Home cooks who make fresh pasta want one table machine that rolls dough into sheets and then turns two sheets and a filling into ravioli. Separate rollers and moulds take up too much cupboard space, and sealing by hand is slow. We need a hand-cranked pasta machine with a removable ravioli head.

It is used on ordinary kitchen tables, with floury or wet hands, for an hour at a time. It must stay put while it is cranked. The frame is wiped or brushed clean, but parts in which filling collects must come off by hand for the sink. For storage, anything that comes off without tools may lie beside the machine.

The maker presses and chromes sheet-metal kitchen goods. Assembly is bench work, with no fitters to match or adjust parts. The machine should sell for about €70, which leaves €20 for making it.

| Target | Limit |
|---|---|
| Yearly volume | 50,000 |
| Factory cost | €20 at most |
| Sheet width | 130 mm or more |
| Sheet thickness | from 0.8 mm or thinner to 1.8 mm or thicker, in at least 8 settings that cannot slip |
| Ravioli | three abreast, each side 40 to 55 mm, sealed all round, from sheets of 0.8 to 1.0 mm |
| Hand force on the crank | must bear 40 N |
| Stored size | 240 wide x 210 deep x 210 mm high |
| Mass, complete | 3.5 kg at most |
| Table thickness | 15 to 45 mm |
| Food contact | Regulation (EC) No 1935/2004 |

## Design

**What the hand and the dough do to it**

The brief asks for 40 N at the grip. On a 90 mm crank that is 3.6 N·m. If a pass takes 0.5 mm off the dough between 25 mm rollers, the contact is √(12.5 × 0.5) = 2.5 mm long and the force acts about 1.25 mm ahead of the centres. The rollers are then pushed apart with 3,600 / (2 × 1.25) ≈ 1,440 N. I take 1,500 N, as an estimate to be tested.

At 3.5 kg the machine weighs only 34 N, so its weight cannot hold it against the crank. It needs a table clamp.

**Where the ravioli head goes**

The head could stand on top of the sheeter or hang on its front. The sheeter's legs reach 127 mm and the head with its hopper is 88 mm high, so stacking them gives at least 215 mm, over the limit. Hung on the front, the head brings the machine to 186 mm high and 185 mm deep.

The legs' front edges lean back 32° from vertical. Each carries a 9 x 20 mm steel guide, and a forked tongue on the head drops over it with 0.15 mm of play at each side. Lifting the head releases it.

A crank left in place would make the machine about 315 mm wide, so the crank plugs in. One crank serves two sockets, one on the sheeter and one on the head. Gearing the head to the sheeter would save moving the crank, but would add gears and a coupling that the cost aim cannot spare.

**A frame that sets its own width**

Each unit has two drawn steel side plates, 1.2 mm thick, held 150 mm apart by the shoulders of 8 mm tie rods with M6 nuts. The shoulders set the width, so nobody adjusts it. Cast frames would need machined seats. Drawn sheet suits this maker's presses and chroming, and so serves the cost. Covers of 0.6 mm close the sides over the gears.

**Ten gaps from one knob**

Bearing blocks moved separately at each end could leave the rollers out of parallel. Instead, the adjustable roller is hollow and turns on a one-piece eccentric shaft, which moves both ends together. A throw of 0.9 mm over 162° changes the gap by 2 × 0.9 × sin 81° = 1.78 mm, from 0.35 to 2.13 mm. The steps are 0.09 mm at the ends of the range and 0.28 mm in the middle.

The knob carries a 2.5 mm pin that drops into one of ten holes. The dough's torque on the shaft is about 1,500 N × 0.9 mm = 1.35 N·m; I allow 3 N·m. At 14 mm radius that is 214 N, or 44 MPa of shear in the pin and some 580 MPa of bending, which its hardened steel bears. A spring holds the pin in, and the cook pulls the knob 3 mm against 7 to 11 N.

The plate with these holes is a bridge over the gears that also carries both right-hand roller bearings. Their seats are reamed in one jig, so the spacing of the bearings at that end depends on one piece.

**Gears whose centres move**

Two equal gears drive the rollers, and their centres spread by 1.78 mm. With 13 teeth of module 1.95 and a usual addendum of one module, the contact ratio at the widest gap would be 0.73, and the drive would skip. An addendum of 2.65 mm at a 14.5° pressure angle keeps it at about 1.1 at both ends.

**Rollers and scrapers**

The sheeting rollers are extruded aluminium with a hexagon bore, turned and anodised. Each weighs about 121 g. In steel it would weigh 352 g, and the pair would bring an estimated 3.0 kg up to the mass limit.

Acetal scrapers on steel bars press 1 mm into the rollers' undersides and peel off the sheet. The blades are 144 mm wide.

**Making three ravioli at a time**

Two forming rollers turn at 31.5 mm centres, with two pockets round each. That gives π × 31.5 / 2 = 49.5 mm along the strip; the pitch across is 45 mm. One pocket round, even at 55 mm, would leave a radius of 8.8 mm, too little for a 5 mm pocket over a 10 mm hexagon shaft. Three round would only make the head deeper.

Rims round the rear roller's pockets leave 1.2 mm for two sheets, and zigzag ridges pass 0.1 mm apart to score them. A single ridge between neighbours makes each ravioli as wide as the pitch, 45 mm; a pair of ridges 6.4 mm apart would leave 38.6 mm, which is 1.4 mm too little. The rear crests are 1.3 mm wide and the front ones 0.5 mm, so they still meet when the rollers shift 0.4 mm against each other.

Rollers machined from metal would cost too much. These are polystyrene halves, moulded with 2 mm shells and welded ultrasonically round the shaft. Equal timing gears have three teeth to each flat of that shaft, so they are in phase on any flat and need no fitter.

The hopper lifts out, and two trays with stripping lips under the rollers click in and pull out for washing.

**Holding it to the table**

The hand pushes 78 mm outside the left feet, while the clamp pulls only 17 mm inside their outer edge. Ignoring weight, that asks for 40 × 78 / 17 ≈ 180 N. A wing screw easily gives more, so the left leg and its footplate are meant to bear 500 N, which the leg's foot may not do yet.

**Processes at 50,000 a year**

Plates, covers and base are drawn, then pierced, so that the draw does not shift the holes. Guards, footplates and the index plate come from progressive dies, with bends of at least one thickness inside. Gears, sockets and the roller plug are pressed and sintered, which gives hexagons and teeth without cutting. Shafts are turned from bar, and tie-rod ends are headed and rolled. The knob is die-cast zinc. The hopper, trays, bushes and grip are injection-moulded, with draft and even walls.

Screws, nuts, rivets, clips, washers, shims, standoffs, the index and crank pins, the lined bearing bushes and the clamp's wing screw and pad are bought.

**Order of assembly**

The left leg takes its bushes, tie rods and eccentric shaft. Rollers, scrapers and guards follow, then the right leg. The gears are pressed in through that leg, and the index plate and nuts close the side. Base, footplates and feet go on from below, then covers and knob.

The head is built the same way on its left plate, with the roller halves already welded round their shafts. Timing gears and clips come after the right plate, then covers and trays. The head slides into its guides, the hopper drops in and the crank plugs in.

**Check against the brief**

- **Volume:** served by pressed, sintered and moulded parts.
- **Cost:** not costed. The sheet frame, moulded rollers, single crank and lack of fitting serve it; the catches and removable forming rollers will add to it. A priced parts list must show €20 or less before release.
- **Sheet width:** met, 144 mm at the scrapers against 130 mm.
- **Thickness:** ten pinned settings (8 asked) and the thick end are met; the widest gap is at least 2.1 mm, over the 1.8 mm asked. Under load, bearing play and bending may open the finest gap to about 0.7 mm, and dough springs back, so the 0.8 mm end is to be tested, and the 0.35 mm gap made finer if it fails.
- **Ravioli size:** met, three abreast, each 49.5 mm long and 45 mm wide, between 40 and 55 mm. The outermost score lines are 3 × 45 = 135 mm apart, within the 144 mm sheet.
- **Sealing:** not shown. Bush play opens the rims to 1.4 mm, which still squeezes two 0.8 mm sheets. The lands beside them open to 2.1 mm and do not. Bending of the rollers opens the middle further: without its shell's help, each shaft would give 0.5 mm under 1,500 N and the rims would stand 2.4 mm apart, more than two sheets. Stiffer shafts or higher rims must be worked out and tested.
- **Crank force:** 40 N is the design load, with the clamp fitted; to be tested on the sheeter. Missed on the head, which a 40 N upstroke lifts.
- **Stored size:** met, 206 x 185 x 186 mm in 240 x 210 x 210 mm.
- **Mass:** estimated at 3.0 kg, to be weighed.
- **Tables:** met, 8.5 to 53 mm covers 15 to 45 mm.
- **Food contact:** to be tested, for migration from the plastics and metals from rollers and plating.
- **An hour's use with floury or wet hands:** not shown; slipping of grip, knob and feet, and wear of the bushes, must be tried.
- **Cleaning:** missed for the forming rollers, whose pockets touch the filled sheets: they stay in and must be brushed. Hopper and trays come off by hand. The rollers must too, with their hollow shells sealed against water: bearings and gears that release them, and take them back only in phase, have to be worked out, and will add cost.

Some weak spots stay open. A corner of the left leg's foot may yield locally at about half the clamp's 500 N, and the base has little margin above that load, which a hand on an M8 wing screw can exceed. Both must be stiffened, and samples must be clamped hard. Only weight and friction hold the head down: it weighs about 12 N, and a hard upstroke can exceed that. The head could then jump out and fall: each leg needs a catch, opened by hand, that holds it in trials with 40 N at the grip, up and down. At the middle gaps the adjustable roller sinks about 0.8 mm further into its scraper, which may take a set if stored there; its creep has to be worked out. The chromed and anodised parts do not bear a dishwasher, and the instructions must say so.

The model that follows does not yet have the catches, the removable forming rollers, their stiffer shafts or higher rims, or the stiffer foot and base, and all of these hold up its release.

design.py (build123d, millimetres) builds the pieces and their assembly, and ends with product, the parts list, where each made piece names the folder of its shop programs. Its other words: bodies: what moves as one, the first standing still; joins: how the copies of a body hold; joints: a tree, each at 0 in the pose drawn; stops: copies that meet at the end of a range; couples: gears, screws, belts and cables; followers: pushed along until they touch; springs: their two ends; order: each copy with the way it comes from, and how far; show: about six seconds of the product at work; beside: lies by the product; pushed: stays until it is moved on; bends: pressed aside as the other moves; limbs: a latch, tab or flap that bends as part of its piece; yearly: how many are made in a year; spec: the ratings, loads, sizes and flows of such a product. Part 1 of 2:

FILE: design.py
"""Hand-cranked pasta machine with its ravioli head."""
from math import acos, asin, atan2, cos, degrees, radians, sin, tan

from build123d import *


# Side pieces are sketched in (y, z) of the machine; their own z runs along the rollers.
INNER, OUTER = 75, 89  # inner face of the plates, outer face of the covers
PLATE_T, PLATE_R, RIM = 1.2, 3.2, 5
PLATE_OUT = INNER + PLATE_T
COVER_T, COVER_R, COVER_INSET, COVER_DEPTH = 0.6, 5, 1.4, 11.4
DIMPLE_D, DIMPLE_DEPTH, COVER_HOLE = 9, 1.5, 3.4
SEAT = OUTER - DIMPLE_DEPTH  # under the heads of the cover screws
STANDOFF_D, STANDOFF_L = 4.2, 12
ROD_D, ROD_THREAD, ROD_END, ROD_HOLE = 8, 6, 9.5, 6.2  # threaded ends
RIVET_D, RIVET_HOLE = 3, 3.1

# Base
BASE_L, BASE_W, BASE_CORNER, BASE_TOP, BASE_H, BASE_T, BASE_R, BASE_LIP = 191, 111, 8, 12, 8, 0.8, 2.6, 1
FOOT, FOOT_H, FOOT_X, FOOT_Y = 22, 5, 82, 42
FOOT_STUD, FOOTPLATE_T = 5, 3  # the footplate bears the table clamp's 500 N
BASE_SCREW_Y, BASE_HOLE = 14, 4.5
FOOTPLATE_Z = BASE_TOP - BASE_T - FOOTPLATE_T
FOOTPLATE = [(s * y, z + FOOTPLATE_T / 2) for s in (-1, 1) for y, z in
             [(24, FOOTPLATE_Z), (29.8, FOOT_H), (FOOT_Y + FOOT / 2, FOOT_H)][::s]]

# Frames: corners (y, z, radius). The head slides down the slanted front of the legs.
SLANT, SLANT_Y, HEAD_BOTTOM, HEAD_TOP, HEAD_FRONT, LEG_TOP = 32, -40, 98, 172.5, -117, 127
UP_SLANT = (0, sin(radians(SLANT)), cos(radians(SLANT)))


def slant_y(z):
    return SLANT_Y + (z - HEAD_BOTTOM) * tan(radians(SLANT))


def on_slant(behind, up):
    """The point (y, z) that lies so far behind the slant and so far up it."""
    return SLANT_Y + behind * UP_SLANT[2] + up * UP_SLANT[1], HEAD_BOTTOM - behind * UP_SLANT[1] + up * UP_SLANT[2]


LEG = [(-33.5, BASE_TOP, 4), (33.5, BASE_TOP, 4),  # round bottom corners
       (27, 77.5, 7), (57, 78.5, 14), (66, 93, 14), (66, 110, 14), (50, LEG_TOP, 14),  # rear end
       (slant_y(LEG_TOP), LEG_TOP, 8), (slant_y(96.5), 96.5, 8), (-26, 79, 20)]
HEAD = [(HEAD_FRONT, HEAD_BOTTOM, 12), (slant_y(HEAD_BOTTOM) - 1, HEAD_BOTTOM, 12),
        (slant_y(HEAD_TOP) - 1, HEAD_TOP, 25), (HEAD_FRONT, HEAD_TOP, 12)]
LEG_TAB, LEG_TAB_W, LEG_TAB_Y = 11.5, 21, 15.5
LEG_COVER_BOTTOM, STEP, STEP_Z = 15.5, 2.5, (62.5, 68.5)

# Table clamp, drawn as it sits in use: its upper arm reaches through the left leg, its pad bears under the table
TABLE_T, TABLE_RANGE = 25, (8.5, 53)
CLAMP_D, CLAMP_HOLE, CLAMP_HOLE_D, CLAMP_BEND = 12, (0, 30), 13, 18
CLAMP_BACK, CLAMP_TIP, CLAMP_SCREW_X = -105, -62, -INNER - PLATE_T / 2
CLAMP_TOP, CLAMP_BOTTOM = CLAMP_HOLE[1] - (CLAMP_HOLE_D - CLAMP_D) / 2, -68
CLAMP_THREAD, CLAMP_PITCH, CLAMP_SCREW_L, POINT_D, POINT_L = 8, 1.25, 63, 6, 7.5
PAD_D, PAD_FLOOR = 24, 3

# Bearings and crank sockets
JOURNAL_D, BUSH_D, BUSH_L, BUSH_FLANGE_D, BUSH_FLANGE = 19, 22, 2, 24, 0.8
CRANK_BUSH_D, CRANK_BUSH_L, KEY_W = 24, 7, 3
PIN_D, PIN_BUSH_D, PIN_BUSH_L, PIN_FLANGE_D, PIN_FLANGE, RUNNING = 8, 10, 3.5, 15, 1, 0.06
ROLLER_END, SHELL_END, COLLAR, SHANK_AF, SHANK_L, SHANK_PRESS = 74, 74.5, 1.5, 15, 8, 0.04
COLLAR_X = ROLLER_END - COLLAR
SOCKET_L, SOCKET_NOTCH, SOCKET_HOLE = 13.5, 5.5, 18
GEAR_X = INNER + BUSH_L + 0.2

SHEETING_D, LEAST_GAP, THROW, SETTINGS, SETTING_STEP = 25, 0.35, 0.9, 10, 18
KNOB = (5.5, 101.5)
SWEEP = (SETTINGS - 1) * SETTING_STEP
THROW_ANGLE = SWEEP / 2 - 90
ADJUSTABLE = (KNOB[0] + THROW * cos(radians(THROW_ANGLE)), KNOB[1] + THROW * sin(radians(THROW_ANGLE)))
DRIVEN = (ADJUSTABLE[0] + SHEETING_D + LEAST_GAP, ADJUSTABLE[1])
SHEETER_RODS = [(-22, 91), (57, 100)]
SHEETER_MODULE, SHEETER_TEETH, SHEETER_ANGLE, SHEETER_ADDENDUM, SHEETER_FACE = 1.95, 13, 14.5, 2.65, 7.5
SHEETER_GEAR_X, HUB_END, HUB_HOLE, AXLE_D, ROLLER_PIN_L = PLATE_OUT + 0.5, SHELL_END - 12, 19.5, 10, 18
AXLE_PLAY = 0.1  # with room for the plating, and for the bores of gear and plug, which close as they are pressed in
ROLLER_PIN_D, PIN_COLLAR = 12, 1
PIN_PRESS = 0.01  # light, since the plating adds to it and the gear's sintered shank bears little stretch
GAP_FLAT, GAP_END, WASHER_X, WASHER_T, GAP_CLIP_D, GAP_CLIP_T = 3, 4.3, 102, 1.6, 5, 0.7
INDEX_T, INDEX_R, INDEX_PIN_D, INDEX_PIN_L, INDEX_PIN_X, PULL = 1.5, 14, 2.5, 12, 84.6, 3
INDEX_COLLAR = 1.3
PIN_SLOT_PLAY = 0.3  # round the index pin in the cover's slot: more than the cover can shift on its screws
GAP_RANGE = [-degrees(PIN_SLOT_PLAY / INDEX_R), SWEEP + degrees(PIN_SLOT_PLAY / INDEX_R)]
INDEX_OUT = SEAT - COVER_T
INDEX_IN = INDEX_OUT - INDEX_T
PIN_BUSH_END = INDEX_IN - PIN_FLANGE + PIN_BUSH_L
AXLE_ENDS = (PIN_FLANGE + 0.2 - INNER, INDEX_IN - PIN_FLANGE)
INDEX_WALLS = (-13.5, 48.4)
INDEX = [(-28.5, 82, 6.9), (24, 82, 4), (44, 93, 4), (62.8, 93, 6), (62.8, 107, 6), (44, 107, 4), (20, 119.5, 8),
         (-9.5, 119.5, 8), (-9.5, 98, 1), (-28.5, 98, 6.9)]
INDEX_SECTION = [(y, x + INDEX_T / 2) for y, x in [(INDEX[0][0], PLATE_OUT), (INDEX_WALLS[0], PLATE_OUT), (INDEX_WALLS[0], INDEX_IN),
                                                   (INDEX_WALLS[1], INDEX_IN), (INDEX_WALLS[1], PLATE_OUT), (INDEX[3][0], PLATE_OUT)]]


def round_knob(radius, angle):
    return KNOB[0] + radius * cos(radians(angle)), KNOB[1] + radius * sin(radians(angle))


PIN_ANGLE = 135
INDEX_HOLES = [round_knob(INDEX_R, PIN_ANGLE - k * SETTING_STEP) for k in range(SETTINGS)]
LEG_SCREWS = {"right": [round_knob(19, 228), round_knob(19, 312)], "left": [(8, 80)]}
KNOB_D, KNOB_GRIP_D, KNOB_FLATS, KNOB_WALL = 38, 42.6, 41, 2
KNOB_X, KNOB_GRIP_X, KNOB_END = 90.3, 100, 106
CAP_D, CAP_H = 39.5, 3.3
KNOB_BORE_R, GROOVE_R, GROOVE_DEEP, GROOVE_W = KNOB_D / 2 - KNOB_WALL, 17.7, 7, 2  # the cap snaps into a groove
SPRING_D, SPRING_WIRE, SPRING_FREE = 14, 1, 15
SPRING_X = KNOB_X + KNOB_WALL

# Sheet cross members: the middle line (y, z), and the flats that end in tabs
PANEL_T, PANEL_TAB, PANEL_END = 0.8, 6, INNER - 0.1
NOTCH_FROM, NOTCH_END = on_slant(1.3, 7.5), 71.8  # the front guard makes room for the tongues
PANELS = {
    "front guard": ([(-21.5, 81), on_slant(1.3, 2.8), on_slant(1.3, 29.7), (-3, on_slant(1.3, 29.7)[1]), (12, 116)], (0, 3)),
    "rear guard": ([(26, 116), (39, 122.5), (48.5, 122.5), (62.5, 106.5), (62.5, 96), (54, 82.5)], (0, 2, 4)),
    "deflector": ([(-31, 12.45), (-14, 18), (2, 18), (31, 12.45)], (1,)),
}
TAB_ENDS = {"front guard": PLATE_OUT, "rear guard": PLATE_OUT, "deflector": PLATE_OUT + 2}

# Scrapers: an acetal blade whose forked back sits on a steel bar. Each is drawn from its edge.
SCRAPER_L, SCRAPER_BLADE, SCRAPER_WALL, SCRAPER_H, SCRAPER_END = 15, 0.95, 1.2, 6.3, INNER - 0.3
SCRAPER_RIB = 8.5  # the fork's inner side reaches down the whole bar, and keeps the blade straight
SCRAPER_PRESS = 1  # the blade presses on its roller, but is drawn unbent
BAR_T, BAR_H, BAR_TAB = 2.5, 7.5, 6
BAR = Pos(-SCRAPER_L - SCRAPER_WALL - BAR_T / 2, -SCRAPER_WALL - BAR_TAB / 2)


def scraper_place(roller, side, attack, dip):
    """The blade dips from its edge toward that side, and meets the roller at the angle of attack, so that only the edge touches."""
    edge = Vector(0, SCRAPER_PRESS - SHEETING_D / 2).rotate(Axis.Z, side * (attack - dip))
    return Pos(Vector(roller) + edge) * Rot(0, 90 + 90 * side, 0) * Rot(0, 0, dip)


SCRAPERS = [scraper_place(ADJUSTABLE, -1, 22, 17), scraper_place(DRIVEN, 1, 10, 0)]

# Guides and tongues, in (behind, up) on the slant
TONGUE_T, SPACER_T = 2, 0.2  # shims set the tongues in, clear of the leg plates
GUIDE_T, GUIDE_FRONT, GUIDE_BACK, GUIDE_FOOT, GUIDE_TOP, GUIDE_PLAY = TONGUE_T + SPACER_T, 3, 12, 8, 28, 0.15
GUIDE = [(GUIDE_FRONT, GUIDE_FOOT, 2), (GUIDE_BACK, GUIDE_FOOT, 2), (GUIDE_BACK, GUIDE_TOP, 2), (GUIDE_FRONT, GUIDE_TOP, 2)]
GUIDE_OPENINGS = [((GUIDE_FRONT + GUIDE_BACK) / 2, up, RIVET_HOLE) for up in (GUIDE_FOOT + 4.5, GUIDE_TOP - 4.5)]
SLOT_FRONT, SLOT_BACK = GUIDE_FRONT - GUIDE_PLAY, GUIDE_BACK + GUIDE_PLAY
TONGUE = [(-12, 11, 3), (SLOT_FRONT, 11, 2), (SLOT_FRONT, GUIDE_TOP, 1), (SLOT_BACK, GUIDE_TOP, 1), (SLOT_BACK, 10, 3),
          (22, 10, 3), (22, 39, 5), (-4, 48, 3), (-18.5, 48, 4), (-18.5, 26, 4), (-12, 18, 4)]
TONGUE_OPENINGS = [(-7.5, 18, RIVET_HOLE), (-10, 42, RIVET_HOLE), (-11, 28.5, ROD_D + 0.2)]
HEAD_LIFT = 45
GUIDE_RIVETS = [on_slant(*hole[:2]) for hole in GUIDE_OPENINGS]
*TONGUE_RIVETS, TONGUE_ROD = [on_slant(*hole[:2]) for hole in TONGUE_OPENINGS]

# Ravioli head
NIP_Y, FORMING_Z, POSE = -73, 123, 25
TIMING_MODULE, TIMING_TEETH, TIMING_FACE = 1.75, 18, 7  # three teeth to each flat of the shaft
FORMERS = [(NIP_Y + side * TIMING_MODULE * TIMING_TEETH / 2, FORMING_Z) for side in (-1, 1)]
LAND_R, RIDGE_H, SHELL_T, CREST = 14.8, 0.9, 2, 0.5
ANVIL = 1.3  # the rear roller's broad crests, on which the front ones land in spite of backlash and end float
SEAL_GAP, SEAL_W, SEAL_EDGE = 1.2, 32.6, 3.6  # sealing rims round the rear roller's pockets
SEAL_R = FORMERS[1][0] - FORMERS[0][0] - LAND_R - SEAL_GAP
PITCH, POCKET_W, POCKET_FLOOR_W, POCKET_FLOOR_R, POCKET_EDGE = 45, 25, 17, 9.5, 7.4
RING_LEGS, RING_SWING, CROSS_LEGS, CROSS_SWING = 16, 1.2, 48, 6
SHAFT_AF, SHAFT_PRESS, NECK_D, CLIP_D, CLIP_T, SHAFT_END = 10, 0.02, 8.5, 8, 1, 87
CLIP_X = GEAR_X + TIMING_FACE + 0.1
SEAM_R, SEAM_W, SEAM_H, SEAM_END, DIRECTOR = 13.7, 0.9, 0.8, 68, 0.35
IDLER_D, IDLER_WALL, IDLER_END = 24, 1, 72
IDLERS = [(NIP_Y + side * 34, 161) for side in (-1, 1)]
HEAD_RODS = [(-106.5, 107.5), TONGUE_ROD, *IDLERS]
HEAD_SCREWS = [(NIP_Y + side * 24.5, 149) for side in (-1, 1)]
STRIPPER_IN, STRIPPER_OUT, STRIPPER_TOP, STRIPPER_T, STRIPPER_END = 7, 27, 106, 1.6, 74.7
STRIPPER_MIDDLE = (STRIPPER_IN + STRIPPER_OUT) / 2
STRIPPER_LIP, ARM_W, ARM_T, BARB_Z, BARB_H, BARB_OUT = 3.1, 12, 1.05, 106.8, 2, INNER + 0.4
HOPPER_L, HOPPER_T, HOPPER_TOP, HOPPER_KNEE, HOPPER_THROAT, HOPPER_FRONT, HOPPER_LEAN = 149, 1.8, 186, 175, 152, 27, 35
CATCH_Z, CATCH_D, CATCH_SWING, HOPPER_LIFT = 138.5, 5, 4.5, 40

# Crank
CRANK_D, CRANK_R, CRANK_BEND, CRANK_STUB, CRANK_AXLE = 10, 90, 15, 46, 78
CRANK_PIN_AT, CRANK_PIN_D, CRANK_PIN_L = 10.5, 3, 16
CRANK_X = SOCKET_NOTCH - ROLLER_END - SOCKET_L + CRANK_PIN_AT - CRANK_PIN_D / 2
CRANK_POSE = 30 - POSE
GRIP_D, GRIP_L, GRIP_BORE_L, SHOULDER_D, SHOULDER_L = 18, 70, 61, 5, 4

UP = (Align.CENTER, Align.CENTER, Align.MIN)
DOWN = (Align.CENTER, Align.CENTER, Align.MAX)


def rounded(corners):
    """A face from its corners (x, y, radius)."""
    with BuildSketch() as face:
        Polygon(*[corner[:2] for corner in corners], align=None)
        for x, y, radius in corners:
            if radius:
                fillet(face.vertices().sort_by_distance((x, y))[0], radius)
    return face.sketch


def hexagon(across_flats, rotation=30):
    with BuildSketch() as face:
        RegularPolygon(across_flats / 2, 6, major_radius=False, rotation=rotation)
    return face.sketch


def shank():
    """The hexagon that is pressed into a roller's end."""
    with BuildSketch() as face:
        add(hexagon(SHANK_AF))
        fillet(face.vertices(), 2.5)
    return face.sketch


def turned(corners):
    """A round body about z from its corners (r, z) or (r, z, radius)."""
    with BuildPart() as body:
        with BuildSketch(Plane.XZ):
            add(rounded([(*corner, 0)[:3] for corner in corners]))
        revolve(axis=Axis.Z)
    return body.part


def bent(line, thickness):
    """The section of a sheet that is bent along this middle line, at an inner radius of one thickness."""
    with BuildSketch() as section:
        with BuildLine():
            FilletPolyline(*line, radius=1.5 * thickness)
        trace(line_width=thickness)
    return section.sketch


def gear(module, teeth, angle, addendum, backlash):
    """Involute teeth, one of them on +x. Below the base circle the gaps clear the other wheel's tips and end in a round root."""
    pitch, press = module * teeth / 2, radians(angle)
    base, tip, root = pitch * cos(press), pitch + addendum, pitch - addendum - 0.2

    def involute(r):
        lean = acos(base / r)
        return 90 / teeth + degrees(tan(press) - press - tan(lean) + lean - backlash / pitch / 2)

    def undercut(r):
        own, other = [acos((4 * pitch ** 2 + a ** 2 - b ** 2) / (4 * pitch * a)) for a, b in ((r, tip + 0.1), (tip + 0.1, r))]
        return min(involute(base) - 0.1, 180 / teeth - degrees(own - other) - involute(tip) - 0.2)

    def points(half, radii, side):
        return [Vector(r, 0).rotate(Axis.Z, side * (half(r) - 180 / teeth)) for r in radii]

    with BuildSketch() as gap:
        with BuildLine():
            for side in (-1, 1):
                flank = points(involute, [base / cos(acos(base / tip) * k) for k in (0, 0.4, 0.6, 0.8, 1)], side)
                foot = points(undercut, [root + (base - root) * k for k in (0.25, 0.6)], side)
                ThreePointArc(flank[:3])
                ThreePointArc(flank[2:])
                ThreePointArc(*foot, flank[0])
                Polyline(flank[-1], flank[-1] * 1.1, (1.1 * tip, 0))
            ThreePointArc(foot[0], (root, 0), (foot[0].X, -foot[0].Y))
        make_face()
    with BuildSketch() as wheel:
        Circle(tip)
        with PolarLocations(0, teeth, 180 / teeth):
            add(gap.sketch, mode=Mode.SUBTRACT)
    return wheel.sketch


# ---- Pressings. A "form" is the body inside the outer skin (inset 0) or the inner skin (inset = thickness).
# Its floor lies on z = 0 and its mouth looks to +z. Openings are (x, y, diameter) or (x, y, length, width, radius, angle).

def pan(outline, depth, radius, inset):
    with BuildPart() as form:
        with BuildSketch(Plane.XY.offset(inset)):
            add(outline)
            offset(amount=-inset)
        extrude(amount=depth - inset)
        fillet(form.faces().sort_by(Axis.Z)[0].edges(), radius - inset)
    return form.part


def cover_outline(corners):
    with BuildSketch() as outline:
        add(rounded(corners))
        offset(amount=-COVER_INSET)
    return outline.sketch


def dimples(places, inset):
    with BuildPart() as cones:
        with Locations(*places):
            Cone(DIMPLE_D / 2 + 1.41 * inset, DIMPLE_D / 2 - DIMPLE_DEPTH + 0.41 * inset, DIMPLE_DEPTH + inset, align=UP)
    return cones.part


def punches(openings, reach=4):
    with BuildPart() as tools:
        with BuildSketch():
            for x, y, *size in openings:
                with Locations((x, y)):
                    Circle(size[0] / 2) if len(size) == 1 else RectangleRounded(*size)
        extrude(amount=reach, both=True)
    return tools.part


def panel_tabs(name):
    """Middle and direction of each flat of a cross member that ends in tabs."""
    line, flats = PANELS[name]
    return [((a[0] + b[0]) / 2, (a[1] + b[1]) / 2, degrees(atan2(b[1] - a[1], b[0] - a[0]))) for a, b in (line[k:k + 2] for k in flats)]


def holes(places, diameter):
    return [(*place, diameter) for place in places]


LEG_OPENINGS = [*holes(SHEETER_RODS, ROD_HOLE), *holes(GUIDE_RIVETS, RIVET_HOLE),
                *[(y, z, PANEL_TAB + 0.25, PLATE_T, 0.5, angle) for name in PANELS for y, z, angle in panel_tabs(name)],
                *[(bar.position.X, bar.position.Y, BAR_T + 0.1, BAR_TAB + 0.3, 0.25, bar.y_axis.direction.get_signed_angle(Vector(0, 1)))
                  for bar in (place * BAR for place in SCRAPERS)]]
KEYWAY = (DRIVEN[0], DRIVEN[1] + CRANK_BUSH_D / 2, KEY_W + 0.2, 3, 0.5, 0)
OPENINGS = {
    "base": [(x, y, BASE_HOLE) for x in (-FOOT_X, FOOT_X) for y in (-BASE_SCREW_Y, BASE_SCREW_Y)],
    "leg plate right": [*LEG_OPENINGS, *holes([KNOB, DRIVEN], HUB_HOLE)],
    "leg plate left": [(*KNOB, PIN_BUSH_D), *LEG_OPENINGS, (*DRIVEN, CRANK_BUSH_D), KEYWAY, (*CLAMP_HOLE, CLAMP_HOLE_D),
                       *holes(LEG_SCREWS["left"], STANDOFF_D)],
    "leg cover right": [*holes(LEG_SCREWS["right"], COVER_HOLE), (*KNOB, 14)],
    "leg cover left": [*holes(LEG_SCREWS["left"], COVER_HOLE), (*DRIVEN, SOCKET_HOLE), (*CLAMP_HOLE, CLAMP_HOLE_D + 2)],
    "head plate": [*holes(HEAD_RODS, ROD_HOLE), *holes(FORMERS, BUSH_D), *holes(HEAD_SCREWS, STANDOFF_D), *holes(TONGUE_RIVETS, RIVET_HOLE),
                   (NIP_Y, CATCH_Z, CATCH_D),
                   *[(NIP_Y + side * STRIPPER_MIDDLE, BARB_Z, ARM_W + 0.8, BARB_H - 0.5, 0.5, 0) for side in (-1, 1)]],
    "head cover right": holes(HEAD_SCREWS, COVER_HOLE),
    "head cover left": [*holes(HEAD_SCREWS, COVER_HOLE), (*FORMERS[1], SOCKET_HOLE)],
}


def base_outline(grown=0):
    with BuildSketch() as outline:
        RectangleRounded(BASE_L + 2 * grown, BASE_W + 2 * grown, BASE_CORNER + grown)
    return outline.sketch


def base_form(inset):
    brim = BASE_H - BASE_T + inset
    with BuildPart() as form:
        add(pan(base_outline(), brim, BASE_R, inset))
        with Locations((0, 0, brim)):
            Box(BASE_L + 40, BASE_W + 40, 20, align=UP)
        fillet(form.faces().filter_by(Plane.XY).sort_by(Axis.Z)[1].inner_wires()[0].edges(), 2 * BASE_T + inset)
    return form.part


def make_base():
    with BuildPart() as base:
        extrude(base_outline(BASE_LIP), BASE_H)
        add(base_form(0), mode=Mode.INTERSECT)
        add(base_form(BASE_T), mode=Mode.SUBTRACT)
        add(punches(OPENINGS["base"]), mode=Mode.SUBTRACT)
    return base.part


def plate_form(corners, inset):
    return pan(rounded(corners), 20, PLATE_R, inset)

def make_leg_plate(side):
    with BuildPart() as plate:
        Box(400, 400, RIM, align=UP)
        with BuildSketch(Plane.XZ.offset(-BASE_TOP)):  # two feet that stand on the base
            with Locations((-LEG_TAB_Y, 0), (LEG_TAB_Y, 0)):
                RectangleRounded(LEG_TAB_W, 2 * LEG_TAB, 2)
        extrude(amount=2 * PLATE_T, both=True)
        add(plate_form(LEG, 0), mode=Mode.INTERSECT)
        add(plate_form(LEG, PLATE_T), mode=Mode.SUBTRACT)
        add(punches(OPENINGS[f"leg plate {side}"]), mode=Mode.SUBTRACT)
        with Locations(*[(y, BASE_TOP, FOOT_X - INNER) for y in (-BASE_SCREW_Y, BASE_SCREW_Y)]):
            Cylinder(BASE_HOLE / 2, 4 * PLATE_T, rotation=(90, 0, 0), mode=Mode.SUBTRACT)
        if side == "left":
            mirror(about=Plane.XY, mode=Mode.REPLACE)
    return plate.part

def make_head_plate(side):
    with BuildPart() as plate:
        Box(400, 400, RIM, align=UP)
        add(plate_form(HEAD, 0), mode=Mode.INTERSECT)
        add(plate_form(HEAD, PLATE_T), mode=Mode.SUBTRACT)
        add(punches(OPENINGS["head plate"]), mode=Mode.SUBTRACT)
        if side == "left":
            mirror(about=Plane.XY, mode=Mode.REPLACE)
    return plate.part


def leg_cover_form(side, inset):
    """Deep over the gears, shallower down the leg, and open at the bottom."""
    with BuildPart() as form:
        with BuildSketch():
            add(cover_outline([(-35.5, -6, 0), (35.5, -6, 0), *LEG[2:]]))
            offset(amount=-inset)
        extrude(amount=20)
        with BuildSketch(Plane.YZ):
            add(rounded([(-20, -5, 0), (140, -5, 0), (140, 0, 0), (STEP_Z[1], 0, 6), (STEP_Z[0], STEP, 6), (-20, STEP, 0)]))
            offset(amount=inset)
        extrude(amount=100, both=True, mode=Mode.SUBTRACT)
        floor = form.faces().filter_by(lambda face: face.normal_at().Z < -0.5)
        border = [edge for edge in Shell(floor).edges() if sum(edge in face.edges() for face in floor) == 1]
        fillet([edge for edge in border if edge.center().Y > 0], COVER_R - inset)
        add(dimples(LEG_SCREWS[side], inset), mode=Mode.SUBTRACT)
        if side == "right":  # the pip that the knob is read against
            with Locations((KNOB[0], LEG_TOP - 4.6, 1.9)):
                Sphere(2.3 - inset, rotation=(0, 90, 0))
    return form.part


def pin_slot():
    """The arc in the right leg cover whose ends stop the index pin just past its first and last holes."""
    with BuildSketch() as slot:
        with BuildLine(mode=Mode.PRIVATE) as arc:
            CenterArc(KNOB, INDEX_R, PIN_ANGLE - SWEEP, SWEEP)
        SlotArc(arc.wire(), INDEX_PIN_D + 2 * PIN_SLOT_PLAY)
    return slot.sketch


def make_leg_cover(side):
    with BuildPart() as cover:
        with Locations((0, LEG_COVER_BOTTOM)):
            Box(400, 400, COVER_DEPTH, align=(Align.CENTER, Align.MIN, Align.MIN))
        with Locations((0, LEG_TOP)):
            Box(40, 20, 2)
        add(leg_cover_form(side, 0), mode=Mode.INTERSECT)
        add(leg_cover_form(side, COVER_T), mode=Mode.SUBTRACT)
        add(punches(OPENINGS[f"leg cover {side}"]), mode=Mode.SUBTRACT)
        if side == "right":
            extrude(pin_slot(), 2, both=True, mode=Mode.SUBTRACT)
            mirror(about=Plane.XY, mode=Mode.REPLACE)
    return cover.part


def head_cover_form(inset):
    with BuildPart() as form:
        add(pan(cover_outline(HEAD), 20, COVER_R, inset))
        add(dimples(HEAD_SCREWS, inset), mode=Mode.SUBTRACT)
    return form.part


def make_head_cover(side):
    with BuildPart() as cover:
        Box(400, 400, COVER_DEPTH, align=UP)
        add(head_cover_form(0), mode=Mode.INTERSECT)
        add(head_cover_form(COVER_T), mode=Mode.SUBTRACT)
        add(punches(OPENINGS[f"head cover {side}"]), mode=Mode.SUBTRACT)
        if side == "right":
            mirror(about=Plane.XY, mode=Mode.REPLACE)
    return cover.part


# ---- Stampings

def tab_outline(name):
    """A pair of tabs, whose round corners lead them into the slots."""
    with BuildSketch() as outline:
        RectangleRounded(PANEL_TAB, 2 * TAB_ENDS[name], 0.6)
    return outline.sketch


def make_panel(name):
    line = PANELS[name][0]
    with BuildPart() as panel:
        if name == "front guard":
            extrude(bent(line, PANEL_T), NOTCH_END, both=True)
            line = [*line[:2], NOTCH_FROM]
        extrude(bent(line, PANEL_T), PANEL_END, both=True)
        for y, z, angle in panel_tabs(name):
            with BuildSketch(Pos(y, z) * Rot(0, 0, angle) * Rot(90, 0, 0)):
                add(tab_outline(name))
            extrude(amount=PANEL_T / 2, both=True)
    return panel.part


def bar_outline():
    """The bar's tabs lie on the x axis."""
    with BuildSketch() as outline:
        RectangleRounded(2 * (PLATE_OUT + 0.3), BAR_TAB, 0.8)
        with Locations((0, (BAR_TAB - BAR_H) / 2)):
            RectangleRounded(2 * PANEL_END, BAR_H, 0.8)
    return outline.sketch


def make_scraper_bar():
    with BuildPart() as bar:
        extrude(bar_outline(), BAR_T / 2, both=True)
    return bar.part


def make_footplate():
    with BuildPart() as plate:
        extrude(bent(FOOTPLATE, FOOTPLATE_T), FOOT / 2, both=True)
        with BuildSketch(Plane.XZ):
            RectangleRounded(2 * FOOT_Y + FOOT, FOOT, 3)
            for y, diameter in ((FOOT_Y, FOOT_STUD), (BASE_SCREW_Y, BASE_HOLE)):
                with Locations((-y, 0), (y, 0)):
                    Circle(diameter / 2, mode=Mode.SUBTRACT)
        extrude(amount=-BASE_TOP, mode=Mode.INTERSECT)
    return plate.part


INDEX_OPENINGS = [*holes(SHEETER_RODS, ROD_HOLE), *holes([KNOB, DRIVEN], PIN_BUSH_D), *holes(INDEX_HOLES, INDEX_PIN_D + 0.15)]


def make_index_plate():
    """A bridge over the sheeter gears. Its flat top holds the ten index holes and the right bearings of both rollers,
    so it alone sets the gap at this end, and the dough's force stays out of its walls."""
    with BuildPart() as plate:
        with BuildSketch(Plane.XZ):
            add(bent(INDEX_SECTION, INDEX_T))
        extrude(amount=-LEG_TOP)
        extrude(rounded(INDEX), OUTER, mode=Mode.INTERSECT)
        with Locations(*[(*place, INDEX_IN) for place in LEG_SCREWS["right"]]):  # drawn collars, tapped M3
            Cylinder((3 + INDEX_T) / 2, INDEX_COLLAR, align=DOWN)
        add(punches(INDEX_OPENINGS + holes(LEG_SCREWS["right"], 3), OUTER), mode=Mode.SUBTRACT)
    return plate.part


def make_guide():
    with BuildPart() as guide:
        extrude(rounded(GUIDE), GUIDE_T)
        add(punches(GUIDE_OPENINGS), mode=Mode.SUBTRACT)
    return guide.part


def make_tongue():
    with BuildPart() as tongue:
        extrude(rounded(TONGUE), TONGUE_T)
        add(punches(TONGUE_OPENINGS), mode=Mode.SUBTRACT)
    return tongue.part


# ---- Rods, shafts and rollers

def make_tie_rod():
    with BuildPart() as rod:
        Cylinder(ROD_THREAD / 2, 2 * (INNER + ROD_END))
        chamfer(rod.edges().filter_by(GeomType.CIRCLE), 0.7)
        Cylinder(ROD_D / 2, 2 * INNER)
    return rod.part


def turn_grooves(grooves):
    """The rings that a grooving tool takes away; each is (diameter, start, width)."""
    with BuildPart() as rings:
        for diameter, start, width in grooves:
            with Locations((0, 0, start)):
                Cylinder(diameter + 2, width, align=UP)
                Cylinder(diameter / 2, width, align=UP, mode=Mode.SUBTRACT)
    return rings.part


GAP_ENDS = (-PLATE_OUT - 2, WASHER_X + GAP_END)
GAP_GROOVE = (GAP_CLIP_D, WASHER_X + WASHER_T - 0.05, GAP_CLIP_T + 0.05)
FLAT_FROM = PIN_BUSH_END - 0.3
SHAFT_GROOVES = [(NECK_D, ROLLER_END - SHELL_T - 0.1, SHELL_T + 0.2), (CLIP_D, CLIP_X, CLIP_T + 0.05)]


def make_gap_shaft():
    """The adjustable roller's axle, with two journals off its centre. One flat lets the knob on in one position only."""
    with BuildPart() as shaft:
        with Locations((0, 0, GAP_ENDS[0])):
            Cylinder((PIN_D - RUNNING) / 2, GAP_ENDS[1] - GAP_ENDS[0], align=UP)
        chamfer(shaft.edges().filter_by(GeomType.CIRCLE), 0.5)
        with Locations((THROW, 0, AXLE_ENDS[0])):
            Cylinder((AXLE_D - AXLE_PLAY) / 2, AXLE_ENDS[1] - AXLE_ENDS[0], align=UP)
        add(turn_grooves([GAP_GROOVE]), mode=Mode.SUBTRACT)
        with Locations((GAP_FLAT, 0, FLAT_FROM)):
            Box(PIN_D, PIN_D, WASHER_X, align=(Align.MIN, Align.CENTER, Align.MIN), mode=Mode.SUBTRACT)
    return shaft.part


ROLLER_PIN = [(AXLE_D / 2 - 0.4, -ROLLER_PIN_L), ((AXLE_D + PIN_PRESS) / 2, 1 - ROLLER_PIN_L), ((AXLE_D + PIN_PRESS) / 2, -PIN_COLLAR),
              (ROLLER_PIN_D / 2, -PIN_COLLAR), (ROLLER_PIN_D / 2, 0),
              ((PIN_D - RUNNING) / 2, 0), ((PIN_D - RUNNING) / 2, PIN_BUSH_L), (PIN_D / 2 - 0.3, PIN_BUSH_L + 0.3)]


def make_roller_pin():
    """The driven roller's right journal, pressed into its gear up to the collar."""
    with BuildPart() as pin:
        add(turned([(0, ROLLER_PIN[0][1]), *ROLLER_PIN, (0, ROLLER_PIN[-1][1])]))
    return pin.part


def make_forming_shaft():
    with BuildPart() as shaft:
        with BuildSketch(Plane.XY.offset(-COLLAR_X)):
            add(hexagon(SHAFT_AF, 0))
        extrude(amount=COLLAR_X + SHAFT_END)
        add(turn_grooves(SHAFT_GROOVES), mode=Mode.SUBTRACT)
    return shaft.part


ROLLER_BORE, ROLLER_SEATS = SHANK_AF - 0.4, [(-COLLAR_X, SHANK_L - COLLAR_X), (HUB_END, SHELL_END)]


def make_sheeting_roller():
    """The steps at the bottom of its broached seats stop the shanks that are pressed in."""
    with BuildPart() as roller:
        with BuildSketch(Plane.XY.offset(-COLLAR_X)):
            Circle(SHEETING_D / 2)
            add(hexagon(ROLLER_BORE), mode=Mode.SUBTRACT)
        extrude(amount=COLLAR_X + SHELL_END)
        for low, high in ROLLER_SEATS:
            with BuildSketch(Plane.XY.offset(low)):
                add(hexagon(SHANK_AF - SHANK_PRESS))
            extrude(amount=high - low, mode=Mode.SUBTRACT)
    return roller.part


def make_idler_tube():
    with BuildPart() as tube:
        Cylinder(IDLER_D / 2, 2 * IDLER_END)
        Hole(IDLER_D / 2 - IDLER_WALL)
    return tube.part


def make_crank():
    tip = (CRANK_R, 0, CRANK_STUB + CRANK_AXLE)
    with BuildPart() as crank:
        with BuildLine() as path:
            FilletPolyline((0, 0, 0), (0, 0, CRANK_STUB), (CRANK_R, 0, CRANK_STUB), tip, radius=CRANK_BEND)
        with BuildSketch():
            Circle(CRANK_D / 2)
        sweep(path=path.line)
        chamfer(crank.faces().filter_by(Plane.XY).edges(), 0.5)
        with Locations((0, 0, CRANK_PIN_AT)):
            Cylinder(CRANK_PIN_D / 2, 2 * CRANK_D, rotation=(90, 0, 0), mode=Mode.SUBTRACT)
        with Locations(tip):  # M4 for the grip screw
            Hole(2, 10)
            Hole(1.65, 13)
    return crank.part


def make_clamp_frame():
    with BuildPart() as frame:
        with BuildLine(Plane.XZ) as path:
            FilletPolyline((CLAMP_TIP, CLAMP_TOP), (CLAMP_BACK, CLAMP_TOP), (CLAMP_BACK, CLAMP_BOTTOM), (CLAMP_TIP, CLAMP_BOTTOM),
                           radius=CLAMP_BEND)
        with BuildSketch(Plane.YZ.offset(CLAMP_TIP) * Pos(0, CLAMP_TOP)):
            Circle(CLAMP_D / 2)
        sweep(path=path.line)
        chamfer(frame.faces().filter_by(Plane.YZ).edges(), 0.8)
        with Locations((CLAMP_SCREW_X, 0, CLAMP_BOTTOM)):  # M8, in line with the leg plate
            Hole(CLAMP_THREAD / 2, CLAMP_D)
    return frame.part


# ---- Sintered pieces

def shaft_bore():
    """A press fit on the forming shaft."""
    with BuildSketch() as bore:
        add(hexagon(SHAFT_AF - SHAFT_PRESS))
    return bore.sketch


CRANK_BORE = CRANK_D + 0.12


def make_socket():
    """Left journal of a driven roller. Where the cover has a hole, the crank enters its bore, and the crank's pin its notch."""
    mouth, notch = COLLAR + SOCKET_L, CRANK_PIN_D / 2 + 0.05
    with BuildPart() as socket:
        Cylinder(SHEETING_D / 2, COLLAR, align=UP)
        Cylinder(JOURNAL_D / 2, mouth, align=UP)
        extrude(shank(), -SHANK_L)
        extrude(shaft_bore(), mouth, both=True, mode=Mode.SUBTRACT)
        Cylinder(CRANK_BORE / 2, mouth, align=UP, mode=Mode.SUBTRACT)
        with BuildSketch(Plane.YZ):
            Polygon((-notch, mouth - SOCKET_NOTCH), (notch, mouth - SOCKET_NOTCH), (notch + 0.5, mouth), (-notch - 0.5, mouth), align=None)
        extrude(amount=JOURNAL_D, both=True, mode=Mode.SUBTRACT)
    return socket.part


def sheeter_teeth():
    return gear(SHEETER_MODULE, SHEETER_TEETH, SHEETER_ANGLE, SHEETER_ADDENDUM, 0.1)


def timing_teeth():
    """A quarter of a pitch off the bore's flats: two such gears mesh with their rollers in register, on whichever flats they sit."""
    return gear(TIMING_MODULE, TIMING_TEETH, 20, 1.6, 0.05).rotate(Axis.Z, 90 / TIMING_TEETH)


def make_sheeter_gear():
    """Its shank passes through the leg plate into the roller. The bore turns on the gap shaft, or grips the roller pin."""
    with BuildPart() as wheel:
        extrude(sheeter_teeth(), SHEETER_FACE)
        extrude(shank(), HUB_END - SHEETER_GEAR_X)
        Hole(AXLE_D / 2)
        with BuildSketch(Plane.XY.offset(SHEETER_FACE)):
            Circle(ROLLER_PIN_D / 2 + 0.6)
        extrude(amount=-PIN_COLLAR, taper=10, mode=Mode.SUBTRACT)
    return wheel.part


def make_timing_gear():
    with BuildPart() as wheel:
        extrude(timing_teeth(), TIMING_FACE)
        Cylinder(JOURNAL_D / 2, GEAR_X - ROLLER_END - 0.2, align=DOWN)
        extrude(shaft_bore(), 2 * TIMING_FACE, both=True, mode=Mode.SUBTRACT)
    return wheel.part


def make_roller_plug():
    """Left bearing of the adjustable roller, on the gap shaft."""
    with BuildPart() as plug:
        Cylinder(SHEETING_D / 2, COLLAR - 0.1, align=UP)
        extrude(shank(), -SHANK_L)
        Hole(AXLE_D / 2)
    return plug.part


# ---- Mouldings and the die-cast knob

BUSH_BARB = PLATE_T + 0.15


def make_bush():
    """A slit ring: it closes to pass its barb through the plate, then opens again in the hole."""
    bore, seat = JOURNAL_D / 2 + 0.1, BUSH_D / 2
    with BuildPart() as bush:
        add(turned([(bore, -BUSH_FLANGE), (BUSH_FLANGE_D / 2, -BUSH_FLANGE), (BUSH_FLANGE_D / 2, 0), (seat, 0), (seat, BUSH_BARB),
                    (seat + 0.4, BUSH_BARB), (seat + 0.4, BUSH_BARB + 0.15), (seat - 0.05, BUSH_L), (bore, BUSH_L)]))
        with Locations((0, seat)):
            Box(3, 6, 10, mode=Mode.SUBTRACT)
    return bush.part


def make_crank_bush():
    """The sheeter's bearing at the crank, a light press fit. The socket's collar keeps it in, and its key keeps it from turning."""
    bore, seat = JOURNAL_D / 2 + 0.08, CRANK_BUSH_D / 2 + 0.02
    with BuildPart() as bush:
        add(turned([(bore, -BUSH_FLANGE), (seat + 1.5, -BUSH_FLANGE), (seat + 1.5, 0), (seat, 0), (seat, PLATE_T + 0.5),
                    (seat - 0.2, CRANK_BUSH_L), (bore, CRANK_BUSH_L)]))
        with Locations((0, seat)):
            Box(KEY_W, 2.4, PLATE_T + 1, align=UP)
    return bush.part


def make_idler_plug():
    """Slips into the tube and turns on a tie rod; the side plate keeps it in."""
    bore, seat, hub = ROD_D / 2 + 0.15, IDLER_D / 2 - IDLER_WALL - 0.18, INNER - 0.3 - IDLER_END
    with BuildPart() as plug:
        add(turned([(bore, hub), (bore + 1.8, hub), (bore + 1.9, 1), (IDLER_D / 2, 1), (IDLER_D / 2, 0),
                    (seat, 0), (seat, -3), (seat - 0.4, -5), (seat - 1.6, -5), (seat - 1.7, -0.6, 0.5),
                    (bore + 1.9, -0.6, 0.5), (bore + 1.8, -3), (bore + 0.05, -3), (bore, 0)]))
    return plug.part


def make_scraper():
    root, slot, back = -SCRAPER_L, BAR.position.X, BAR.position.X - BAR_T / 2 - SCRAPER_WALL
    with BuildPart() as scraper:
        with BuildSketch():
            add(rounded([(0, 0, 0), (back, 0, 0), (back + 0.1, -SCRAPER_H, 0), (slot, -SCRAPER_H, 0), (slot, -SCRAPER_RIB, 0),
                         (root - 0.1, -SCRAPER_RIB, 0), (root, -SCRAPER_BLADE, 0.3), (-1, -SCRAPER_BLADE, 0), (0, -0.4, 0)]))
            with Locations((slot, -SCRAPER_WALL)):  # grips the bar
                Trapezoid(BAR_T + 0.08, SCRAPER_RIB - SCRAPER_WALL, 89.4, align=(Align.CENTER, Align.MAX), mode=Mode.SUBTRACT)
        extrude(amount=SCRAPER_END, both=True)
        with Locations(*[(0, 0, side * (COLLAR_X + 1.5)) for side in (-1, 1)]):  # the blade clears the collars
            Box(2 * (SCRAPER_L + 0.2), 3 * SCRAPER_RIB, 4, mode=Mode.SUBTRACT)
    return scraper.part

def stripper_room():
    with BuildPart() as room:
        with BuildSketch(Plane.XY.offset(STRIPPER_TOP)):
            with Locations((0, -STRIPPER_MIDDLE)):
                RectangleRounded(2 * (STRIPPER_END - STRIPPER_T), STRIPPER_OUT - STRIPPER_IN - 2 * STRIPPER_T, 0.8)
        extrude(amount=HEAD_BOTTOM + STRIPPER_T - STRIPPER_TOP, taper=1)
        with BuildSketch(Plane.XY.offset(STRIPPER_TOP)):  # a gap in each end wall, for its arm
            with Locations((0, -STRIPPER_MIDDLE)):
                Rectangle(2 * INNER, ARM_W + 2.8)
        extrude(amount=HEAD_BOTTOM + STRIPPER_T - STRIPPER_TOP, taper=1)
    return room.part

def make_stripper():
    """A tray under a forming roller, drawn from the nip; its lip turns down a strip that clings to the roller.
    It clicks in from below, and pulls out again to be washed."""
    with BuildPart() as tray:
        with BuildSketch(Plane.XY.offset(STRIPPER_TOP)):
            with Locations((0, -STRIPPER_MIDDLE)):
                Rectangle(2 * STRIPPER_END, STRIPPER_OUT - STRIPPER_IN)
        extrude(amount=HEAD_BOTTOM - STRIPPER_TOP, taper=1)
        fillet(tray.edges().group_by(Axis.Z)[0].filter_by(Axis.X), 1.5)
        add(stripper_room(), mode=Mode.SUBTRACT)
        with BuildSketch(Plane.XZ.offset(STRIPPER_MIDDLE)):  # springy arms, whose barbs are ramped both ways
            inside, ramp = STRIPPER_END - ARM_T, BARB_H / 2 - BARB_OUT + STRIPPER_END
            Polygon((inside - 0.2, HEAD_BOTTOM + 1), (STRIPPER_END - 0.15, HEAD_BOTTOM + 1), (STRIPPER_END, BARB_Z - BARB_H / 2),
                    (BARB_OUT, BARB_Z - ramp), (BARB_OUT, BARB_Z + ramp), (STRIPPER_END, BARB_Z + BARB_H / 2),
                    (inside, BARB_Z + BARB_H / 2), align=None)
            mirror(about=Plane.YZ)
        extrude(amount=ARM_W / 2, both=True)
        with BuildSketch(Plane.YZ):  # lip
            with Locations((-STRIPPER_IN, STRIPPER_TOP)):
                Polygon((0, 0), (-0.1, STRIPPER_LIP), (-0.7, STRIPPER_LIP), (-STRIPPER_T, 0), align=None)
        extrude(amount=STRIPPER_END, both=True)
    return tray.part


def pocket(inset):
    """The hollow for one ravioli's filling, grown by inset."""
    floor, slope = POCKET_FLOOR_R - inset, (POCKET_W - POCKET_FLOOR_W) / 2 / (LAND_R - POCKET_FLOOR_R)
    low = POCKET_FLOOR_W / 2 + inset / 2
    high = low + slope * (LAND_R + 1 - floor)
    with BuildPart() as hollow:
        add(turned([(floor, -low), (LAND_R + 1, -high), (LAND_R + 1, high), (floor, low)]))
        split(bisect_by=Plane.YZ.offset(POCKET_EDGE - inset))
    return hollow.part


def ridge(corners, crest, flank, rotation):
    """A zigzag on the roller through corners (angle, z)."""
    with BuildPart() as zigzag:
        for angle, z in corners:
            with BuildSketch(Rot(0, 0, angle) * Pos(LAND_R, 0, z) * Rot(rotation, 0, 0)):
                Polygon((-0.3, -crest / 2 - flank), (RIDGE_H, -crest / 2), (RIDGE_H, crest / 2), (-0.3, crest / 2 + flank), align=None)
        loft(ruled=True)
    return zigzag.part


CELLS = [(0, 0, k * PITCH) for k in (-1, 0, 1)]
RIBS = [*[k * PITCH + z for k in (-1, 0, 1) for z in (-5, 5)], -PITCH / 2, PITCH / 2, 65]  # they grip the shaft


def shell_room():
    """What the inside of a roller half leaves free: all but pockets, ribs and end walls."""
    with BuildPart() as room:
        Cylinder(LAND_R - SHELL_T, 2 * INNER)
        with Locations(*CELLS):
            add(pocket(SHELL_T), mode=Mode.SUBTRACT)
        with BuildSketch(Plane.XZ):
            for z, thick in ((-COLLAR_X, SHELL_T), *[(z - 0.7, 1.4) for z in RIBS], (ROLLER_END - SHELL_T, 2 * SHELL_T)):
                Polygon((0, z + 0.15), (LAND_R, z), (LAND_R, z + thick), (0, z + thick - 0.15), align=None)
        extrude(amount=LAND_R, both=True, mode=Mode.SUBTRACT)
        with BuildSketch(Plane.XY.offset(-COLLAR_X)):
            add(hexagon(SHANK_AF))
        extrude(amount=SHELL_T)
        extrude(hexagon(SHAFT_AF), COLLAR_X - SHELL_T, both=True)
        Cylinder(NECK_D / 2 + 0.1, INNER, align=UP)
    return room.part


def roller_half(crest, welded):
    """Half of a forming roller, with one row of pockets; the seam runs under the cross ridges."""
    ring = ridge([(-90 + 180 * k / RING_LEGS, RING_SWING * (-1) ** k) for k in range(-1, RING_LEGS + 2)], crest, 1.25, 90)
    cross = ridge([(90 + CROSS_SWING * (-1) ** k, 3 * PITCH * (k / CROSS_LEGS - 0.5)) for k in range(CROSS_LEGS + 1)], crest, 1.45, 0)
    with BuildPart() as half:
        with PolarLocations(0, 1, 180):
            add(turned([(0, -SHELL_END - 0.35), (LAND_R, -SHELL_END), (LAND_R, ROLLER_END - 0.25), (0, ROLLER_END + 0.1)]))
        with Locations(*CELLS):
            add(pocket(0), mode=Mode.SUBTRACT)
        with Locations(*[(0, 0, k * PITCH / 2) for k in (-3, -1, 1, 3)]):  # neighbours share a score line
            add(ring)
        with PolarLocations(0, 2):
            add(cross)
        split(bisect_by=Plane.YZ)
        add(shell_room(), mode=Mode.SUBTRACT)
        with Locations((0, SEAM_R)):  # a lip on one edge is welded into a step on the other
            Box(SEAM_H, SEAM_W, 2 * SEAM_END, align=(Align.MAX, Align.MAX, Align.CENTER))
        with BuildSketch():  # the lip is moulded with an energy director, whose melt ends up beside it
            with Locations((-SEAM_H, SEAM_R - SEAM_W)):
                if welded:
                    Rectangle(DIRECTOR ** 2 / 0.25, 0.25, align=(Align.MIN, Align.MAX))
                else:
                    Polygon((0, 0), (-DIRECTOR, DIRECTOR), (0, 2 * DIRECTOR), align=None)
        extrude(amount=SEAM_END, both=True)
        with Locations((0, -SEAM_R - 0.03)):
            Box(SEAM_H, SEAM_W + 0.3, 2 * SEAM_END + 0.2, align=(Align.MIN, Align.MIN, Align.CENTER), mode=Mode.SUBTRACT)
    return half.part


def make_front_roller_half(welded=True):
    return roller_half(CREST, welded)


def make_rear_roller_half(welded=True):
    """The mirror image, so that ridge meets ridge. A raised rim round each pocket presses the two sheets together."""
    with BuildPart() as rim:
        add(turned([(LAND_R - 0.4, -SEAL_W / 2), (SEAL_R, 0.6 - SEAL_W / 2), (SEAL_R, SEAL_W / 2 - 0.6), (LAND_R - 0.4, SEAL_W / 2)]))
        split(bisect_by=Plane.YZ.offset(SEAL_EDGE))
        add(pocket(0), mode=Mode.SUBTRACT)
    with BuildPart() as half:
        mirror(roller_half(ANVIL, welded), Plane.XZ)
        with Locations(*CELLS):
            add(rim.part)
    return half.part


def hopper_form(inset):
    """Drawn from the nip: a funnel whose front wall rises upright above the guide roller."""
    lean = tan(radians(HOPPER_LEAN))
    with BuildPart() as form:
        for z in (HOPPER_THROAT, HOPPER_KNEE, HOPPER_TOP):
            rear = HOPPER_FRONT + (z - HOPPER_KNEE) * lean - inset / cos(radians(HOPPER_LEAN))
            front = min(rear, HOPPER_FRONT - inset + (z - HOPPER_KNEE) * 0.02)
            with BuildSketch(Plane.XY.offset(z)):
                with Locations((0, (rear - front) / 2)):
                    RectangleRounded(HOPPER_L - 2 * inset - (HOPPER_TOP - z) * 0.025, rear + front, 3 - inset)
        loft(ruled=True)
    return form.part


HOPPER_CHEEK = HOPPER_L / 2 - (HOPPER_TOP - HOPPER_THROAT) * 0.0125


def make_hopper():
    with BuildPart() as hopper:
        add(hopper_form(0))
        with BuildPart(mode=Mode.PRIVATE) as end:  # a springy arm
            for z, thick, wide in ((CATCH_Z - 4, HOPPER_T - 0.3, 7.6), (HOPPER_THROAT, HOPPER_T, 15)):
                with BuildSketch(Pos(HOPPER_CHEEK, 0, z)):
                    Rectangle(thick, wide, align=(Align.MAX, Align.CENTER))
            loft()
            with Locations(Plane.YZ.offset(HOPPER_CHEEK) * Pos(0, CATCH_Z)):  # clicks into the side plate, and out again with a pull
                Cone(CATCH_D / 2 + 1.1, CATCH_D / 2 - 1.2, INNER + 0.8 - HOPPER_CHEEK, align=UP)
            with Locations((HOPPER_CHEEK - 0.5, 0, HEAD_TOP)):  # rests on the plate's rim
                Box(5.5, 30, 1.5, align=(Align.MIN, Align.CENTER, Align.MIN))
        with PolarLocations(0, 2):
            add(end.part)
        add(hopper_form(HOPPER_T), mode=Mode.SUBTRACT)
    return hopper.part


def make_foot():
    neck = FOOT_H + FOOTPLATE_T
    with BuildPart() as foot:
        with BuildSketch():
            RectangleRounded(FOOT, FOOT, 3)
        extrude(amount=FOOT_H)
        with GridLocations(4.4, 0, 4, 1):  # tread
            Box(1.2, FOOT, 1, mode=Mode.SUBTRACT)
        with GridLocations(0, 4.4, 1, 4):
            Box(FOOT, 1.2, 1, mode=Mode.SUBTRACT)
        add(turned([(0, FOOT_H), (FOOT_STUD / 2, FOOT_H), (FOOT_STUD / 2, neck), (FOOT_STUD / 2 + 0.6, neck),  # stud
                    (FOOT_STUD / 2 + 0.6, neck + 0.6), (FOOT_STUD / 2 - 0.8, neck + 2.6), (0, neck + 2.6)]))
    return foot.part


def make_grip():
    bore, eye, web = CRANK_D / 2 + 0.15, SHOULDER_D / 2 + 0.15, GRIP_BORE_L + SHOULDER_L - 0.4
    with BuildPart() as grip:
        add(turned([(bore + 0.6, 0), (GRIP_D / 2 - 0.8, 0, 1), (GRIP_D / 2, GRIP_L, 1.5), (5.6, GRIP_L), (5.5, web), (eye, web),
                    (eye, GRIP_BORE_L), (bore, GRIP_BORE_L)]))
    return grip.part


PIN_IN_KNOB = Rot(0, 0, PIN_ANGLE - THROW_ANGLE) * Pos(INDEX_R, 0)


def knob_groove():
    with BuildPart() as groove:
        with Locations((0, 0, KNOB_END - GROOVE_DEEP)):
            Cylinder(GROOVE_R, GROOVE_W, align=DOWN)
        Hole(KNOB_BORE_R - 1, KNOB_END)
    return groove.part


def knob_body():
    """z is measured from the middle of the machine, as for the gap shaft."""
    neck, grip, hub_end = KNOB_D / 2, KNOB_GRIP_D / 2, WASHER_X - PULL
    underside = [(0, PIN_BUSH_END), (6.4, PIN_BUSH_END), (6.5, KNOB_X, 0.4)]
    outside = [(neck - 0.2, KNOB_X), (neck, KNOB_GRIP_X, 0.5), (grip - 0.1, KNOB_GRIP_X, 1.4), (grip, KNOB_END, 1)]
    inside = [(KNOB_BORE_R + 0.2, KNOB_END), (KNOB_BORE_R - 0.2, SPRING_X, 0.6),
              (5.7, SPRING_X, 0.4), (5.5, hub_end), (0, hub_end)]
    with BuildPart() as body:
        add(turned(underside + outside + inside))
        with BuildSketch(Plane.XY.offset(KNOB_END)):  # ten flats for the fingers
            RegularPolygon(KNOB_FLATS / 2, SETTINGS, major_radius=False)
        extrude(amount=INDEX_OUT - KNOB_END, taper=1, mode=Mode.INTERSECT)
        with Locations(PIN_IN_KNOB * Pos(0, 0, SPRING_X)):  # boss for the index pin
            Cone(3.6, 3.4, INDEX_PIN_X + INDEX_PIN_L - SPRING_X, align=UP)
        with Locations((0, 0, KNOB_X)):  # one tick for each setting
            with PolarLocations(neck, SETTINGS, 90 - THROW_ANGLE, SWEEP, endpoint=True):
                Box(1.2, 0.8, 3, align=UP, mode=Mode.SUBTRACT)
        with BuildSketch(Pos(0, 0, KNOB_END) * Rot(0, 0, -60 - THROW_ANGLE) * Pos(neck, 0)):  # a notch to pry off the cap
            Rectangle(8, 6)
        extrude(amount=-1, taper=10, mode=Mode.SUBTRACT)
    return body.part


def knob_bore():
    with BuildSketch() as bore:
        Circle(PIN_D / 2 + 0.02)
        split(bisect_by=Plane.YZ.offset(GAP_FLAT + 0.05), keep=Keep.BOTTOM)
    return bore.sketch


def make_knob():
    with BuildPart() as knob:
        add(knob_body())
        add(knob_groove(), mode=Mode.SUBTRACT)
        extrude(knob_bore(), KNOB_END, mode=Mode.SUBTRACT)
        with Locations(PIN_IN_KNOB * Pos(0, 0, SPRING_X)):
            Hole(INDEX_PIN_D / 2 - 0.01)  # reamed for a press fit
    return knob.part


FINGER_R, FINGER_LEDGE = KNOB_BORE_R - 0.05, -GROOVE_DEEP - 0.65  # the barbs slope at 45 degrees, so they let go again


def make_knob_cap():
    rim, wall, barb, tip = CAP_D / 2, 1.5, GROOVE_R - 0.1, 0.1 - GROOVE_DEEP - GROOVE_W
    dish = [(rim, 0), (rim - 0.1, 1.2, 1), (rim - 5, CAP_H, 8), (5, CAP_H - 0.5, 100), (0, CAP_H - 0.5)]
    finger = [(0, CAP_H - 0.5 - wall), (rim - 5.5, CAP_H - wall, 3), (FINGER_R - 1.35, 1.3, 0.5), (FINGER_R - 1.15, tip),
              (FINGER_R - 0.2, tip), (barb, FINGER_LEDGE - 0.2), (barb + 0.01, FINGER_LEDGE), (FINGER_R, -GROOVE_DEEP), (FINGER_R, 0)]
    with BuildPart() as cap:
        add(turned(dish + finger))
        for turn in (0, 90):  # leaves four fingers
            with BuildSketch():
                Rectangle(CAP_D, 20, turn)
            extrude(amount=tip, taper=-1, mode=Mode.SUBTRACT)
    return cap.part


def make_spring():
    with BuildPart() as spring:
        Cylinder(SPRING_D / 2, WASHER_X - SPRING_X, align=UP)
        Hole(SPRING_D / 2 - SPRING_WIRE)
    return spring.part


# ---- Standard parts

def ring(bore, outside, length):
    with BuildPart() as part:
        Cylinder(outside / 2, length, align=UP)
        if bore:
            Hole(bore / 2)
    return part.part


def dowel(d, length):
    with BuildPart() as pin:
        Cylinder(d / 2, length, align=UP)
        chamfer(pin.edges().filter_by(GeomType.CIRCLE), 0.4)
    return pin.part
